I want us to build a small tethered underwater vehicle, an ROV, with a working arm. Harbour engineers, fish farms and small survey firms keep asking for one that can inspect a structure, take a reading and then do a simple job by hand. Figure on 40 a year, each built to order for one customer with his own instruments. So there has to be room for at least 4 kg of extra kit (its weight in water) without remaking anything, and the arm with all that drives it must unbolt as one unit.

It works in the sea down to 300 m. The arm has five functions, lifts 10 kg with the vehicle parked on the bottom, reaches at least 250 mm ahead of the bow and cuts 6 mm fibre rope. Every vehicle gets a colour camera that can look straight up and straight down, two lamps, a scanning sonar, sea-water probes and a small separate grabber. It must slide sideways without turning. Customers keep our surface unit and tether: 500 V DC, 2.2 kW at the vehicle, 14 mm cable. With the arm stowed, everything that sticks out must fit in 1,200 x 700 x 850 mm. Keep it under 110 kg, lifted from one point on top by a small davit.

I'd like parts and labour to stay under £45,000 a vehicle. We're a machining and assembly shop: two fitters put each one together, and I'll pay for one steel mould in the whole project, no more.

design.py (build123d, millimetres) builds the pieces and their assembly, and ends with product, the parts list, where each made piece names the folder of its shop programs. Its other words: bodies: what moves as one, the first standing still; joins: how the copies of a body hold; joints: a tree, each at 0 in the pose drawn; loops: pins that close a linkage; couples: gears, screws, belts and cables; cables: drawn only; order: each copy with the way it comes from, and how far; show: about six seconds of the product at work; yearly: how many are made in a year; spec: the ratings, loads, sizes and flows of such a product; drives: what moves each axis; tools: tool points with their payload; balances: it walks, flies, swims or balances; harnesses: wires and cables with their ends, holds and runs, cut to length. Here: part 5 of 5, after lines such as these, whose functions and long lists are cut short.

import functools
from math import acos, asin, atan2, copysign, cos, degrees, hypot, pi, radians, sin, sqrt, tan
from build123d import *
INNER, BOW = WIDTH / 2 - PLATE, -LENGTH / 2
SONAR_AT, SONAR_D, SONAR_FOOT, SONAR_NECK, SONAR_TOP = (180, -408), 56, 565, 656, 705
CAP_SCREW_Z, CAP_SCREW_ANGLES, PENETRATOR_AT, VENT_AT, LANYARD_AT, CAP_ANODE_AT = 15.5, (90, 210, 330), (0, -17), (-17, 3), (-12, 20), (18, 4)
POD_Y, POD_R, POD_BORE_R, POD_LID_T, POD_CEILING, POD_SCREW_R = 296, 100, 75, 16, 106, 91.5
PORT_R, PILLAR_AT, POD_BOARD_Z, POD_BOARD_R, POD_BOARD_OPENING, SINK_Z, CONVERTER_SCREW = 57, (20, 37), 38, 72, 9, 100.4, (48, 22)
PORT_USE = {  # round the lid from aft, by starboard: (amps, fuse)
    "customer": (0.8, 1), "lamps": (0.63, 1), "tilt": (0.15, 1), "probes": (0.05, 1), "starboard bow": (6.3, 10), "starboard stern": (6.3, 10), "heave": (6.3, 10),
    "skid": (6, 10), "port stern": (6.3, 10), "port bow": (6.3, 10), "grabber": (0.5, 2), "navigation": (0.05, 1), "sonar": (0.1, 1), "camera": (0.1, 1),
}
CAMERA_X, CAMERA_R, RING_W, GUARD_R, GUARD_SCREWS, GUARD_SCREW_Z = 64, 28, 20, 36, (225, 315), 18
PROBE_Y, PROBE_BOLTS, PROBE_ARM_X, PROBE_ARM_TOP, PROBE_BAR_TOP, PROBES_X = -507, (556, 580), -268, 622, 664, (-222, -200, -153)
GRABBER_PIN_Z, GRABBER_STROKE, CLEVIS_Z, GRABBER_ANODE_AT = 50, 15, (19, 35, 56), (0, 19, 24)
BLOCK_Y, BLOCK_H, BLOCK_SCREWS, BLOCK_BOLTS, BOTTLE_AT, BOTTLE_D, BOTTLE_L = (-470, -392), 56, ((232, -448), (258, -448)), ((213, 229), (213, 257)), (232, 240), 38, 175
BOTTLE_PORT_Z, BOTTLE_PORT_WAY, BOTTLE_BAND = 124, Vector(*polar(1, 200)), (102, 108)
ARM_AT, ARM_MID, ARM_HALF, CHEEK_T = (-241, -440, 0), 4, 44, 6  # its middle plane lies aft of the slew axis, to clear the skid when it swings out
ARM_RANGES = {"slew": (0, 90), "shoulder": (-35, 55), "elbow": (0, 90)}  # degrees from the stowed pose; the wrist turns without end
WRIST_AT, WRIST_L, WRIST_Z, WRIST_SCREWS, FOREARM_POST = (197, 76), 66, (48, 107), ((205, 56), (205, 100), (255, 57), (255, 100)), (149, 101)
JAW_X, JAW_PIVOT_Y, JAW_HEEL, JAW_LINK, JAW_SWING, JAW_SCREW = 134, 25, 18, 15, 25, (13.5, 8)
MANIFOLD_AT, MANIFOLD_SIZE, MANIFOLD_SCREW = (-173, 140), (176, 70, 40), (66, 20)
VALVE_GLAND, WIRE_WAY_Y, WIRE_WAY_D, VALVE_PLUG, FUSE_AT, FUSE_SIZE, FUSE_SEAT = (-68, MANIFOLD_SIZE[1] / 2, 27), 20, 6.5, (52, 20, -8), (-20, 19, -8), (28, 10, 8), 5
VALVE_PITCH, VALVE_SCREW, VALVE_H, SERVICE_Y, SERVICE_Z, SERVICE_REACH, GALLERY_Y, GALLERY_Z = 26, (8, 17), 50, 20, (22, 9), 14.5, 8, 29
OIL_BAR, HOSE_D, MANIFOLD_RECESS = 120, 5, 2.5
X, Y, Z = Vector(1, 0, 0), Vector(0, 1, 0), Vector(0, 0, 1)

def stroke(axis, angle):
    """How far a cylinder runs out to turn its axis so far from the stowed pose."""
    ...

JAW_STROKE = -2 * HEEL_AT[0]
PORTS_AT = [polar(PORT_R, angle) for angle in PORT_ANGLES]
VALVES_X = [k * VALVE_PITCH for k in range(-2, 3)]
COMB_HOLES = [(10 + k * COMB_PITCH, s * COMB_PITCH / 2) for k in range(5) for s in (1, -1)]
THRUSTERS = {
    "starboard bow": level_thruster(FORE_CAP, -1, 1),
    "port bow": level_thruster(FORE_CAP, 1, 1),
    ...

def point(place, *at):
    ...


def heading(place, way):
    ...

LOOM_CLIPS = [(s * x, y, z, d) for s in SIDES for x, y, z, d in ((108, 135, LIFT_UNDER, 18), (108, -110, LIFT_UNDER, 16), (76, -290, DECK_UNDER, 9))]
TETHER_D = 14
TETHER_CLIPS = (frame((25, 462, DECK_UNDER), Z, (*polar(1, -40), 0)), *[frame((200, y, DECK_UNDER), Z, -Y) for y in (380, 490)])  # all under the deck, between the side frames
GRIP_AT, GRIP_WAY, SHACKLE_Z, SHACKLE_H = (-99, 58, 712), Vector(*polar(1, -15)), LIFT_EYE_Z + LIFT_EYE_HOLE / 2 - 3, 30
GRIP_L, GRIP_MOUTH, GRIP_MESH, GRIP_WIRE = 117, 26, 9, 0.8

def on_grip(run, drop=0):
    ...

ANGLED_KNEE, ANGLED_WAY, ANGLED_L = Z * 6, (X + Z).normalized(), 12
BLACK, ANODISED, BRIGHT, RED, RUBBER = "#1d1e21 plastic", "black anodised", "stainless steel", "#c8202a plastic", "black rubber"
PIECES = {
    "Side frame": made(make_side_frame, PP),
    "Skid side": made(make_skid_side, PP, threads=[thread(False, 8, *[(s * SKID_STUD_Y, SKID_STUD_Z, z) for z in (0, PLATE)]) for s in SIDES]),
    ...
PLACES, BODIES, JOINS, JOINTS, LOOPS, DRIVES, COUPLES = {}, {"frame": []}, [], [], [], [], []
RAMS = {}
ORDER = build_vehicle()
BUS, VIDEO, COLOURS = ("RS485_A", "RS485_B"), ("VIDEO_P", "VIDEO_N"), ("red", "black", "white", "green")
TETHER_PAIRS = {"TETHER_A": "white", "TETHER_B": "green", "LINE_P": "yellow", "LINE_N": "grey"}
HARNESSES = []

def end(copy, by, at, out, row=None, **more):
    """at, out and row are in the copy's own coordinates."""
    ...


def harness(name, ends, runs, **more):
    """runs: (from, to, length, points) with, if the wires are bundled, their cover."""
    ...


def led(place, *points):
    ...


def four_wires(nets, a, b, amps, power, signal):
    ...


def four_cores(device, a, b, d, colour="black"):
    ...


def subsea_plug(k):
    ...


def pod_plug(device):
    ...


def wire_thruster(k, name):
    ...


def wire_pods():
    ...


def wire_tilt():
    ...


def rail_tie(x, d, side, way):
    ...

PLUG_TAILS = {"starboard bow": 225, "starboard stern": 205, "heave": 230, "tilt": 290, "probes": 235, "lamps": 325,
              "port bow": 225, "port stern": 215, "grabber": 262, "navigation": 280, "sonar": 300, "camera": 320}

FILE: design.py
def wire_loom(s, name, leads, branches, holds):
    """Forward under the deck through three clips. leads: device -> (its end, diameter, colour). Points are those of the port side."""
    side, k = (lambda *points: [(s * x, y, z) for x, y, z in points]), (s + 3) // 2
    elbow = lambda n: end(f"Elbow penetrator-{n}", "mould", (22, 0, 11), X)
    leads = {f"{name} bow": (elbow(k), 7), f"{name} stern": (elbow(k + 2), 7), **leads}
    clips = {clip: {"by": f"Loom clip {d}-{k}", "at": (x, y, z - 2 - d / 2), "along": tuple(-Y)} for clip, (x, y, z, d) in zip(("aft", "mid", "fore"), LOOM_CLIPS[3 * k - 3:])}
    spots = dict(zip(PORT_USE, PORTS_AT))
    ports = {device: "lamps" if device.endswith(" lamp") else device for device in leads}  # the splitter lead has both lamps' cables moulded into one plug
    runs = [(f"{port} plug", "aft", PLUG_TAILS[port], [(x + 8 * s, POD_Y + y - 35, 392 - (y + PORT_R) / 4), *side((98, 185, 440))], *(["ties"] if port == "lamps" else []))
            for port in dict.fromkeys(ports.values()) for x, y in [spots[port]]]
    runs += [("aft", "mid", 260, side((108, 0, 448)), "ties"), ("mid", "fore", 190, [], "ties"), ("aft", f"{name} stern", 390, side((120, 90, 440), (160, 80, 330), (195, 112, 245), (232, 138, 236))),
             ("mid", "rail", 280, side((104, -160, 440), (84, -176, 350), (74, -186, 290))),
             ("rail", f"{name} bow", 295, side((12, -222, 254), (32, -300, 224), (56, -380, 226))), *branches]
    harness(f"{name} loom", {**{f"{port} plug": pod_plug(port) for port in ports.values()}, **{device: lead[0] for device, lead in leads.items()}}, runs,
            holds={**clips, "rail": rail_tie(s * 40, 7, Z, -s), **holds}, cables=[four_cores(ports[device], f"{ports[device]} plug", device, *lead[1:]) for device, lead in leads.items()])


def wire_vehicle():
    lamp = lambda k: (end(f"Lamp-{k}", "mould", (0, 20, 20), Y), 4)
    wire_loom(-1, "starboard", {"heave": (end("Elbow penetrator-5", "mould", (22, 0, 11), X), 7, "blue"), "tilt": (end("Straight penetrator-1", "mould", (0, 0, 20), Z), 5),
                                "probes": (end("Inline socket-1", "mould", (0, 0, -40), -Z), 5), "inner lamp": lamp(1), "outer lamp": lamp(2)},
              [("mid", "floor", 330, [(-96, -165, 436), (-52, -225, 345), (-48, -214, 266)]), ("floor", "heave", 260, [(40, -212, 240), (56, -188, 228), (22, -120, 224)]),
               ("mid", "probes", 275, [(-140, -155, 466), (-235, -178, 462), (-270, -212, 428)]),
               ("fore", "tilt", 205, [(-66, -320, 472), (-52, -341, 490), (-50, -341, 540), (-30, -348, 570)]),
               ("fore", "inner lamp", 275, [(-60, -325, 470), (-36, -350, 478), (-34, -400, 488), (-34, -455, 488), (-28, -480, 506), (-14, -491, 495)]),
               ("fore", "outer lamp", 310, [(-110, -335, 455), (-160, -385, 440), (-140, -452, 444)])], {"floor": rail_tie(-8, 7, -Y, 1)})
    wire_loom(1, "port", {"grabber": (end("Red connector-1", "mould", (0, 0, 42), Z), 5, "blue"), "navigation": (subsea_plug(15), 5),
                          "sonar": (end("Sonar body-1", "mould", (0, 0, SONAR_FOOT - 15), -Z), 5), "camera": (end("Camera-1", "mould", (CAMERA_R + 11, 0, -23), X), 5)},
              [("mid", "floor", 275, [(108, -152, 440), (90, -175, 340), (82, -189, 284)]), ("floor", "grabber", 160, [(128, -205, 255), (142, -245, 258), (143, -285, 266)]),
               ("mid", "navigation", 235, [(90, -165, 455), (55, -215, 402), (22, -245, 400)]), ("fore", "sonar", 245, [(110, -345, 468), (165, -385, 462), (180, -408, 495)]),
               ("fore", "camera", 390, [(100, -335, 455), (155, -375, 432), (145, -422, 430)])], {"floor": rail_tie(105, 5, Z, 1)})
    harness("skid lead", {"pod": pod_plug("skid"), "pump": subsea_plug(16)}, [("pod", "pump", 275, [])], cables=[four_cores("skid", "pod", "pump", 7, "blue")])
    harness("valve lead", {"pump": end("Power unit-1", "mould", (-40, -34, 34), -X), "pack": end("Straight penetrator-2", "mould", (0, 0, 20), Z)}, [("pump", "pack", 250, [(-150, 216, 106), (-222, 226, 68)])],
            cables=[{"kind": "4x1 twisted-pair PUR flex cable", "d": 7, "from": "pump", "to": "pack", "amps": 0.9}], after="@skid valve pack")
    terminal = lambda s: end("Valve fuse-1", "screw", (s * FUSE_SIZE[0] / 2, 0, FUSE_SIZE[2] / 2), s * X)
    harness("valve tail", {"gland": end("Straight penetrator-2", "lead", (0, 0, -10), -Z, X, pitch=1.5), "fuse in": terminal(-1), "fuse out": terminal(1), "driver": end("Valve driver-1", "JST PH 4", VALVE_PLUG, -Z, X, fitted_in_place=True)},
            [("gland", "fork", 50, []), ("fork", "fuse in", 46, []), ("fork", "driver", 140, led(PLACES["Manifold"][0], (-30, 20, 87), (30, 20, 84))), ("fuse out", "driver", 65, [])],
            holds={"fork": {"at": point(PLACES["Manifold"][0], VALVE_GLAND[0], WIRE_WAY_Y, 70), "along": tuple(Z)}},
            wires=[["+48V", "gland.1", "fuse in.1", "AWG18 PTFE red", 0.9], ["+48V_VALVES", "fuse out.1", "driver.1", "AWG24 PTFE red", 0.9],
                   *four_wires(("+48V", "GND", *BUS), "gland", "driver", 0.9, "AWG24 PTFE", "AWG26 PTFE")[1:]], after="@skid valve pack driver")
    harness("actuator lead", {"bottle": end("Driver bottle-1", "mould", (BOTTLE_D / 2, 0, BOTTLE_PORT_Z), X), "actuator": end("Red connector-2", "mould", (0, 0, 42), Z)},
            [("bottle", "actuator", 330, [(279, -345, 238), (280, -465, 226), (272, -492, 175), (256, -515, 142)])],
            cables=[{"kind": "6x0.14 PUR flex cable", "d": 4, "from": "bottle", "to": "actuator", "amps": 0.5}])
    post = lambda z: {"tie": "Side frame-1", "at": (3.2 - INNER, PROBE_Y + 6, z), "along": tuple(-Z)}
    harness("probe lead", {"probe": end("Probe connector-1", "mould", (0, 0, -60), -Z), "inline": end("Red connector-3", "mould", (0, 0, 42), Z)},
            [("probe", "sleeve", 80, [(-222, -508, 538)]), ("sleeve", "upper", 100, [(-280, -503, 505)], "sleeve"), ("upper", "lower", 145, [], "sleeve"),
             ("lower", "inline", 305, [(-278, -470, 250), (-274, -330, 250)], "sleeve")],
            holds={"sleeve": {"at": (-264, -506, 531), "along": (-0.9, 0, -0.44)}, "upper": post(440), "lower": post(300)}, cables=[four_cores("probes", "probe", "inline", 5, "orange")])
    for name, probe, tip, way, length, points in (("temperature", "Temperature probe-1", -48, X, 75, [(-158, -507, 585)]), ("reference", "Reference probe-1", -25, Y, 95, [(-219, -491, 624), (-204, -489, 598)])):
        harness(f"{name} lead", {"probe": end(probe, "mould", (0, 0, tip), -Z), "head": end("Probe connector-1", "mould", way * 6.5 - Z * 52, way)}, [("probe", "head", length, points)],
                cables=[{"kind": "2x0.14 PUR flex cable", "d": 2.5, "from": "probe", "to": "head", "amps": 0.01}])
    cores = [("+500V", "red 2.5 mm2", 4.6), ("-500V", "blue 2.5 mm2", 4.6), ("PE", "green-yellow 2.5 mm2", 0), *[(net, colour, 0.05) for net, colour in TETHER_PAIRS.items()]]
    clips = {name: {"by": f"Loom clip {TETHER_D}-{k}", "at": point(place, 0, 0, -TETHER_D / 2 - 2), "along": heading(place, way)}
             for k, (name, place, way) in enumerate(zip(("deck", "quarter", "stern"), TETHER_CLIPS, (Y, Y, -Y)), 1)}
    # Between plug and grip it stays inside the frame, with slack for the grip to swing round the shackle. Over the port rail it leaves for the surface.
    harness("tether", {"pod": end("Tether socket-1", "M17 7", (0, 0, 20), Z), "surface": {"by": "open", "at": (376, 50, 655), "out": (-0.45, 0, 0.89)}},
            [("pod", "deck", 415, [(0, 335, 372), (-5, 395, 415)]), ("deck", "quarter", 238, [(70, 482, 470), (135, 425, 470)]), ("quarter", "stern", 192, [(262, 435, 470)]),
             ("stern", "grip", 815, [(60, 500, 490), (-40, 495, 580), (-85, 360, 655), (-140, 150, 698), tuple(on_grip(-20))]),
             ("grip", "surface", 505, [tuple(on_grip(GRIP_L / 2)), tuple(on_grip(GRIP_L + 10)), (115, 15, 729), (228, 25, 737), (315, 40, 718)])],
            holds={**clips, "grip": {"by": "Tether grip-1", "at": tuple(on_grip(GRIP_MOUTH / 2)), "along": tuple(GRIP_WAY)}},
            cables=[{"kind": "yellow 7x0.5 PUR 600 V flex cable", "d": TETHER_D, "from": "pod", "to": "surface", "cores": [[net, str(pin), str(pin), colour, amps] for pin, (net, colour, amps) in enumerate(cores, 1)]}])


FITTING_TIPS = {"Hose fitting": (Z * 14, Z), "Angled fitting": (ANGLED_KNEE + ANGLED_WAY * ANGLED_L, ANGLED_WAY), "Supply fitting": (Z * 20, Z)}


def hose(name, a, b, runs, d, after="Hose comb-2", **more):
    tip = lambda copy: end(copy, "fitting", *FITTING_TIPS[copy.rpartition("-")[0]])
    harness(f"{name} hose", {"a": tip(a), "b": tip(b)}, runs, cables=[{"kind": f"black aramid-braided hydraulic hose {d}x{d - 2}", "d": d, "from": "a", "to": "b"}], after=after, **more)


# Function, its fitting, hole in the combs, length behind the combs, length and points in front of them
ARM_HOSES = (
    ("shoulder", 0, 0, 165, 335, [(-263, -430, 110), (-228, -490, 104), (-160, -490, 98)]),
    ("shoulder", 1, 1, 170, 260, [(-263, -425, 102), (-230, -462, 99), (-185, -460, 94)]),
    ("jaw", 0, 2, 175, 445, [(-255, -440, 122), (-210, -525, 128), (-140, -492, 108), (-95, -468, 87)]),
    ("jaw", 1, 3, 180, 440, [(-245, -400, 116), (-200, -415, 160), (-150, -375, 165), (-110, -404, 96)]),
    ("wrist", 0, 4, 190, 412, [(-238, -410, 150), (-215, -485, 194), (-205, -510, 175), (-220, -470, 152), (-205, -447, 105)]),
    ("wrist", 1, 5, 190, 408, [(-228, -395, 150), (-190, -465, 198), (-185, -490, 180), (-218, -448, 155), (-203, -430, 104)]),
    ("elbow", 0, 7, 200, 238, [(-246, -410, 110), (-228, -450, 122), (-192, -428, 120)]),
    ("elbow", 1, 8, 200, 285, [(-238, -410, 122), (-205, -432, 140), (-152, -420, 122)]),
    ("slew", 0, 6, 220, 37.5, []),
    ("slew", 1, 9, 220, 88, [(-229, -365, 110)]),
)


def pipe_arm():
    for k, (function, fitting, hole, behind, length, points) in enumerate(ARM_HOSES):
        combs = {name: {"by": f"Comb spacer-{n}", "at": point(PLACES["Comb spacer"][n - 1], *COMB_HOLES[hole], 0), "along": tuple(-Y), "after": "Hose comb-4"} for n, name in enumerate(("front", "rear"), 1)}
        hose(f"{function} {'AB'[fitting]}", RAMS["manifold"]["fittings"][k], RAMS[function]["fittings"][fitting],
             [("a", "rear", behind, []), ("rear", "front", 295, []), ("front", "b", length, points)], HOSE_D, "Comb spacer-2" if COMB_HOLES[hole][1] > 0 else "Hose comb-2", holds=combs)
    for name, a, b, length in (("pressure", 1, 6, 72), ("return", 2, 5, 105), ("bladder", 3, 4, 92)):
        hose(name, f"Supply fitting-{a}", f"Supply fitting-{b}", [("a", "b", length, [])], 6)


for count, thruster in enumerate(THRUSTERS, 1):
    wire_thruster(count, thruster)
wire_pods()
wire_tilt()
wire_vehicle()
pipe_arm()


def copies(piece):
    shape = PIECES[piece][0]()
    return [place * shape for place in PLACES[piece]]


if __name__ == "__main__":
    assembly = Compound(children=[
        *copies("Side frame"),  # Side frame
        *copies("Skid side"),  # Skid side
        *copies("Deck"),  # Deck
        *copies("Lift plate"),  # Lift plate
        *copies("Crossbar"),  # Crossbar
        *copies("Floor bar"),  # Floor bar
        *copies("Centre post"),  # Centre post
        *copies("Skid plank"),  # Skid plank
        *copies("Skid tray"),  # Skid tray
        *copies("Skid strap"),  # Skid strap
        *copies("Nut plate"),  # Nut plate
        *copies("Stay"),  # Stay
        *copies("Stay foot"),  # Stay foot
        *copies("Lift hoop"),  # Lift hoop
        *copies("Hoop pad"),  # Hoop pad
        *copies("Lift eye"),  # Lift eye
        *copies("Rubbing plate"),  # Rubbing plate
        *copies("Cable rail"),  # Cable rail
        *copies("Rail post"),  # Rail post
        *copies("Ballast bar"),  # Ballast bar
        *copies("Cover"),  # Cover
        *copies("Port float"),  # Port float
        *copies("Starboard float"),  # Starboard float
        *copies("Skid float"),  # Skid float
        *copies("Float nut"),  # Float nut
        *copies("Cover washer"),  # Cover washer
        *copies("Grille cross wire"),  # Grille cross wire
        *copies("Grille end wire"),  # Grille end wire
        *copies("Grille long wire"),  # Grille long wire
        *copies("Grille middle wire"),  # Grille middle wire
        *copies("Sonar mast"),  # Sonar mast
        *copies("Thruster body"),  # Thruster body
        *copies("Thruster cap"),  # Thruster cap
        *copies("Bearing carrier"),  # Bearing carrier
        *copies("Motor shaft"),  # Motor shaft
        *copies("Barrier can"),  # Barrier can
        *copies("Propeller spindle"),  # Propeller spindle
        *copies("Propeller bush"),  # Propeller bush
        *copies("Hub journal"),  # Hub journal
        *copies("Hub bush"),  # Hub bush
        *copies("Right-hand propeller"),  # Right-hand propeller
        *copies("Left-hand propeller"),  # Left-hand propeller
        *copies("Duct"),  # Duct
        *copies("Pylon"),  # Pylon
        *copies("Saddle"),  # Saddle
        *copies("Band"),  # Band
        *copies("Thruster board"),  # Thruster board
        *copies("Pod lid"),  # Pod lid
        *copies("Pod can"),  # Pod can
        *copies("Heat plate"),  # Heat plate
        *copies("Distribution board"),  # Distribution board
        *copies("Navigation lid"),  # Navigation lid
        *copies("Navigation can"),  # Navigation can
        *copies("Navigation board"),  # Navigation board
        *copies("Tilt case"),  # Tilt case
        *copies("Tilt cover"),  # Tilt cover
        *copies("Thrust pad"),  # Thrust pad
        *copies("Tilt shaft"),  # Tilt shaft
        *copies("Worm shaft"),  # Worm shaft
        *copies("Tilt tube"),  # Tilt tube
        *copies("Tilt clamp"),  # Tilt clamp
        *copies("Tilt clamp cap"),  # Tilt clamp cap
        *copies("Tilt post"),  # Tilt post
        *copies("Camera ring"),  # Camera ring
        *copies("Camera guard"),  # Camera guard
        *copies("Lamp bracket"),  # Lamp bracket
        *copies("Lamp holder"),  # Lamp holder
        *copies("Probe clamp"),  # Probe clamp
        *copies("Probe arm"),  # Probe arm
        *copies("Probe bar"),  # Probe bar
        *copies("Grabber block"),  # Grabber block
        *copies("Grabber clamp"),  # Grabber clamp
        *copies("Grabber head"),  # Grabber head
        *copies("Grabber clevis"),  # Grabber clevis
        *copies("Grabber jaw"),  # Grabber jaw
        *copies("Backing plate"),  # Backing plate
        *copies("Arm base"),  # Arm base
        *copies("Slew yoke"),  # Slew yoke
        *copies("Upper arm"),  # Upper arm
        *copies("Front cheek"),  # Front cheek
        *copies("Rear cheek"),  # Rear cheek
        *copies("Forearm post"),  # Forearm post
        *copies("Arm pin"),  # Arm pin
        *copies("Slew pin"),  # Slew pin
        *copies("Foot pin"),  # Foot pin
        *copies("Jaw pin"),  # Jaw pin
        *copies("Pivot bush"),  # Pivot bush
        *copies("Foot spacer"),  # Foot spacer
        *copies("Cylinder barrel"),  # Cylinder barrel
        *copies("Slew barrel"),  # Slew barrel
        *copies("Cylinder rod"),  # Cylinder rod
        *copies("Cylinder piston"),  # Cylinder piston
        *copies("Cylinder gland"),  # Cylinder gland
        *copies("Wrist housing"),  # Wrist housing
        *copies("Wrist shaft"),  # Wrist shaft
        *copies("Jaw gland"),  # Jaw gland
        *copies("Jaw piston"),  # Jaw piston
        *copies("Jaw body"),  # Jaw body
        *copies("Jaw plate"),  # Jaw plate
        *copies("Crosshead"),  # Crosshead
        *copies("Jaw link"),  # Jaw link
        *copies("Jaw tine"),  # Jaw tine
        *copies("Finger hub"),  # Finger hub
        *copies("Finger post"),  # Finger post
        *copies("Manifold"),  # Manifold
        *copies("Valve hood"),  # Valve hood
        *copies("Hose comb"),  # Hose comb
        *copies("Comb spacer"),  # Comb spacer
        *copies("Cap screw M3x8"),  # Cap screw M3x8
        *copies("Cap screw M3x10"),  # Cap screw M3x10
        *copies("Cap screw M3x20"),  # Cap screw M3x20
        *copies("Cap screw M4x12"),  # Cap screw M4x12
        *copies("Cap screw M4x20"),  # Cap screw M4x20
        *copies("Cap screw M4x40"),  # Cap screw M4x40
        *copies("Cap screw M5x16"),  # Cap screw M5x16
        *copies("Cap screw M5x20"),  # Cap screw M5x20
        *copies("Cap screw M5x30"),  # Cap screw M5x30
        *copies("Cap screw M5x55"),  # Cap screw M5x55
        *copies("Cap screw M6x40"),  # Cap screw M6x40
        *copies("Cap screw M6x55"),  # Cap screw M6x55
        *copies("Cap screw M6x80"),  # Cap screw M6x80
        *copies("Button screw M4x6"),  # Button screw M4x6
        *copies("Button screw M4x10"),  # Button screw M4x10
        *copies("Button screw M4x20"),  # Button screw M4x20
        *copies("Button screw M4x25"),  # Button screw M4x25
        *copies("Button screw M4x35"),  # Button screw M4x35
        *copies("Button screw M5x10"),  # Button screw M5x10
        *copies("Button screw M5x12"),  # Button screw M5x12
        *copies("Button screw M5x25"),  # Button screw M5x25
        *copies("Button screw M5x35"),  # Button screw M5x35
        *copies("Button screw M6x25"),  # Button screw M6x25
        *copies("Button screw M6x40"),  # Button screw M6x40
        *copies("Button screw M8x25"),  # Button screw M8x25
        *copies("Button screw M8x30"),  # Button screw M8x30
        *copies("Sunk screw M4x10"),  # Sunk screw M4x10
        *copies("Sunk screw M4x12"),  # Sunk screw M4x12
        *copies("Sunk screw M8x25"),  # Sunk screw M8x25
        *copies("Set screw M3x4"),  # Set screw M3x4
        *copies("Set screw M4x6"),  # Set screw M4x6
        *copies("Set screw M4x8"),  # Set screw M4x8
        *copies("Set screw M4x10"),  # Set screw M4x10
        *copies("Set screw M5x5"),  # Set screw M5x5
        *copies("Dowel 4x10"),  # Dowel 4x10
        *copies("Dowel 4x14"),  # Dowel 4x14
        *copies("Dowel 4x20"),  # Dowel 4x20
        *copies("Dowel 4x26"),  # Dowel 4x26
        *copies("Dowel 5x14"),  # Dowel 5x14
        *copies("Dowel 5x18"),  # Dowel 5x18
        *copies("Dowel 5x20"),  # Dowel 5x20
        *copies("Pillar M3x20"),  # Pillar M3x20
        *copies("Pillar M4x22"),  # Pillar M4x22
        *copies("Pillar M4x60"),  # Pillar M4x60
        *copies("O-ring 5.6x1.5"),  # O-ring 5.6x1.5
        *copies("O-ring 9.6x1.5"),  # O-ring 9.6x1.5
        *copies("O-ring 15x1.8"),  # O-ring 15x1.8
        *copies("O-ring 16.8x2"),  # O-ring 16.8x2
        *copies("O-ring 17.8x2"),  # O-ring 17.8x2
        *copies("O-ring 18.8x2"),  # O-ring 18.8x2
        *copies("O-ring 25x1.8"),  # O-ring 25x1.8
        *copies("O-ring 31.6x1.5"),  # O-ring 31.6x1.5
        *copies("O-ring 33.6x1.5"),  # O-ring 33.6x1.5
        *copies("O-ring 38.8x2"),  # O-ring 38.8x2
        *copies("O-ring 50.8x2"),  # O-ring 50.8x2
        *copies("O-ring 67x3"),  # O-ring 67x3
        *copies("O-ring 145x3"),  # O-ring 145x3
        *copies("Bearing 686 inner"),  # Bearing 686 inner
        *copies("Bearing 686 outer"),  # Bearing 686 outer
        *copies("Bearing 688 inner"),  # Bearing 688 inner
        *copies("Bearing 688 outer"),  # Bearing 688 outer
        *copies("Bearing 6001 inner"),  # Bearing 6001 inner
        *copies("Bearing 6001 outer"),  # Bearing 6001 outer
        *copies("Bearing 6800 inner"),  # Bearing 6800 inner
        *copies("Bearing 6800 outer"),  # Bearing 6800 outer
        *copies("Flanged bush 28"),  # Flanged bush 28
        *copies("Flanged bush 32"),  # Flanged bush 32
        *copies("Rod seal 8"),  # Rod seal 8
        *copies("Rod seal 10"),  # Rod seal 10
        *copies("Wiper 8"),  # Wiper 8
        *copies("Wiper 10"),  # Wiper 10
        *copies("Glide ring"),  # Glide ring
        *copies("Piston glide ring"),  # Piston glide ring
        *copies("Hood O-ring"),  # Hood O-ring
        *copies("Stud M8x170"),  # Stud M8x170
        *copies("Lock nut M4"),  # Lock nut M4
        *copies("Nut M6"),  # Nut M6
        *copies("Thin nut M8"),  # Thin nut M8
        *copies("Lock nut M6"),  # Lock nut M6

        *copies("Ball knob"),  # Ball knob
        *copies("Barrel nut"),  # Barrel nut
        *copies("Wide washer M6"),  # Wide washer M6
        *copies("Wide washer M8"),  # Wide washer M8
        *copies("Eye bush"),  # Eye bush
        *copies("E-clip 8"),  # E-clip 8
        *copies("E-clip 5"),  # E-clip 5
        *copies("Retaining ring 28"),  # Retaining ring 28
        *copies("Shim 6"),  # Shim 6
        *copies("Shim 28"),  # Shim 28
        *copies("Cover bush"),  # Cover bush
        *copies("Stator"),  # Stator
        *copies("Rotor"),  # Rotor
        *copies("Inner magnet ring"),  # Inner magnet ring
        *copies("Outer magnet ring"),  # Outer magnet ring
        *copies("Elbow penetrator"),  # Elbow penetrator
        *copies("Straight penetrator"),  # Straight penetrator
        *copies("Bulkhead socket"),  # Bulkhead socket
        *copies("Dummy plug"),  # Dummy plug
        *copies("Tether socket"),  # Tether socket
        *copies("Vent plug"),  # Vent plug
        *copies("Blanking plug"),  # Blanking plug
        *copies("Relief valve"),  # Relief valve
        *copies("Leak probe"),  # Leak probe
        *copies("Bar anode"),  # Bar anode
        *copies("Anode"),  # Anode
        *copies("Depth sensor"),  # Depth sensor
        *copies("Converter"),  # Converter
        *copies("Thermal pad"),  # Thermal pad
        *copies("Tilt gearmotor"),  # Tilt gearmotor
        *copies("Tilt gearmotor shaft"),  # Tilt gearmotor shaft
        *copies("Worm"),  # Worm
        *copies("Worm wheel"),  # Worm wheel
        *copies("Potentiometer"),  # Potentiometer
        *copies("Potentiometer rotor"),  # Potentiometer rotor
        *copies("Camera"),  # Camera
        *copies("Camera window"),  # Camera window
        *copies("Lamp"),  # Lamp
        *copies("Lamp window"),  # Lamp window
        *copies("Sonar body"),  # Sonar body
        *copies("Sonar head"),  # Sonar head
        *copies("Hose clip"),  # Hose clip
        *copies("Thruster clip"),  # Thruster clip
        *copies("Main probe"),  # Main probe
        *copies("Probe connector"),  # Probe connector
        *copies("Reference probe"),  # Reference probe
        *copies("Temperature probe"),  # Temperature probe
        *copies("Grabber actuator"),  # Grabber actuator
        *copies("Grabber rod"),  # Grabber rod
        *copies("Red connector"),  # Red connector
        *copies("Driver bottle"),  # Driver bottle
        *copies("Loom clip 18"),  # Loom clip 18
        *copies("Loom clip 16"),  # Loom clip 16
        *copies("Loom clip 9"),  # Loom clip 9
        *copies("Loom clip 14"),  # Loom clip 14
        *copies("Inline socket"),  # Inline socket
        *copies("Cable tie"),  # Cable tie
        *copies("Grille clip"),  # Grille clip
        *copies("Shackle"),  # Shackle
        *copies("Shackle pin"),  # Shackle pin
        *copies("Tether grip"),  # Tether grip
        *copies("Hose fitting"),  # Hose fitting
        *copies("Angled fitting"),  # Angled fitting
        *copies("Supply fitting"),  # Supply fitting
        *copies("Port plug"),  # Port plug
        *copies("Wrist motor"),  # Wrist motor
        *copies("Wrist motor shaft"),  # Wrist motor shaft
        *copies("Power unit"),  # Power unit
        *copies("Bladder"),  # Bladder
        *copies("Solenoid valve"),  # Solenoid valve
        *copies("Valve driver"),  # Valve driver
        *copies("Port relief"),  # Port relief
        *copies("Valve fuse"),  # Valve fuse
    ])

PROPELLERS = [f"{name} propeller" for name in THRUSTERS]
HANDS = (1, -1, -1, 1, 1)


def turns(angle):
    return {name: hand * angle for name, hand in zip(PROPELLERS, HANDS)}


def in_manifold(*at):
    return point(PLACES["Manifold"][0], *at)


def lanyard(thruster):
    """A loop of wire rope that keeps the vent plug from being lost."""
    (x0, y0), (x1, y1) = LANYARD_AT, VENT_AT
    way = (((x0, y0 - 4, -1.5), -Y), ((2, -2, -14), -Y), ((-8, -26, -25), -X), ((x1, y1 - 6, -4), Y))
    return {"d": 1.2, "finish": BRIGHT, "through": [["frame", point(thruster, *at), heading(thruster, along)] for at, along in way]}


def arm_at(**angles):
    return {f"{axis} stroke": stroke(axis, angle) for axis, angle in angles.items()}


product = {
    "name": "Tethered underwater ROV with a five-function hydraulic arm skid",
    "yearly": 40,
    "pieces": {name: entry for name, (_, entry) in PIECES.items()},
    "bodies": BODIES,
    "joins": JOINS,  # threads in metal are locked with medium threadlocker, which is not listed
    "joints": JOINTS,
    "loops": LOOPS,
    "couples": COUPLES,
    "drives": DRIVES,
    "tools": [{"on": "Jaw body-1", "at": point(Pos(ARM_AT), WRIST_AT[0] + JAW_X + 45, ARM_MID, WRIST_AT[1]), "payload_kg": 10}],
    "balances": True,  # it swims
    "harnesses": HARNESSES,
    "cables": [lanyard(place) for place in THRUSTERS.values()],
    "order": ORDER,
    "show": [
        {"move": {**arm_at(slew=80, shoulder=10), "camera tilt": -40, **turns(720)}, "seconds": 1.6},
        {"move": {**arm_at(shoulder=50, elbow=55), "wrist": 90, "grabber": GRABBER_STROKE - 1, **turns(1440)}, "seconds": 1.4},
        {"move": {"jaw": round(JAW_STROKE, 2), "grabber": 0, **turns(1800)}, "seconds": 0.7},
        {"move": {**arm_at(shoulder=35, elbow=5), "wrist": 360, "camera tilt": 30, **turns(2520)}, "seconds": 1.4},
        {"move": {**arm_at(shoulder=0, elbow=0), "jaw": 0, **turns(2880)}, "seconds": 0.8},
        {"move": {**arm_at(slew=0), "camera tilt": 0, **turns(3600)}, "seconds": 1.2},
    ],
    "spec": {
        "grams": 85000,  # an estimate: 60 kg of vehicle, and 25 kg of skid, arm and instruments
        "depth_m": 300, "volts": 500, "watts": 2200, "ip": 68,
        "ambient": 45,  # the air in the cans, not the sea
        "loads": [{"in": f"{housing}-1", "bar": 30} for housing in ("Pod lid", "Pod can", "Tilt cover", "Navigation can")]  # the sea presses from outside
        + [{"in": RAMS[axis]["by"][0], "bar": OIL_BAR} for axis in ARM_RANGES],
        "flows": [  # from the pressure hose to the first valve, and from that valve to its cylinder's hose
            {"of": "oil", "bar": OIL_BAR, "in": in_manifold(MANIFOLD_SIZE[0] / 2 + 15, GALLERY_Y, GALLERY_Z), "out": in_manifold(VALVES_X[0], GALLERY_Y, MANIFOLD_SIZE[2] - 2), "bore": 2},
            {"of": "oil", "bar": OIL_BAR, "in": in_manifold(VALVES_X[0], SERVICE_Y, MANIFOLD_SIZE[2] - 2), "out": in_manifold(VALVES_X[0], -MANIFOLD_SIZE[1] / 2 - 10, SERVICE_Z[1]), "bore": 2},
        ],
    },
}
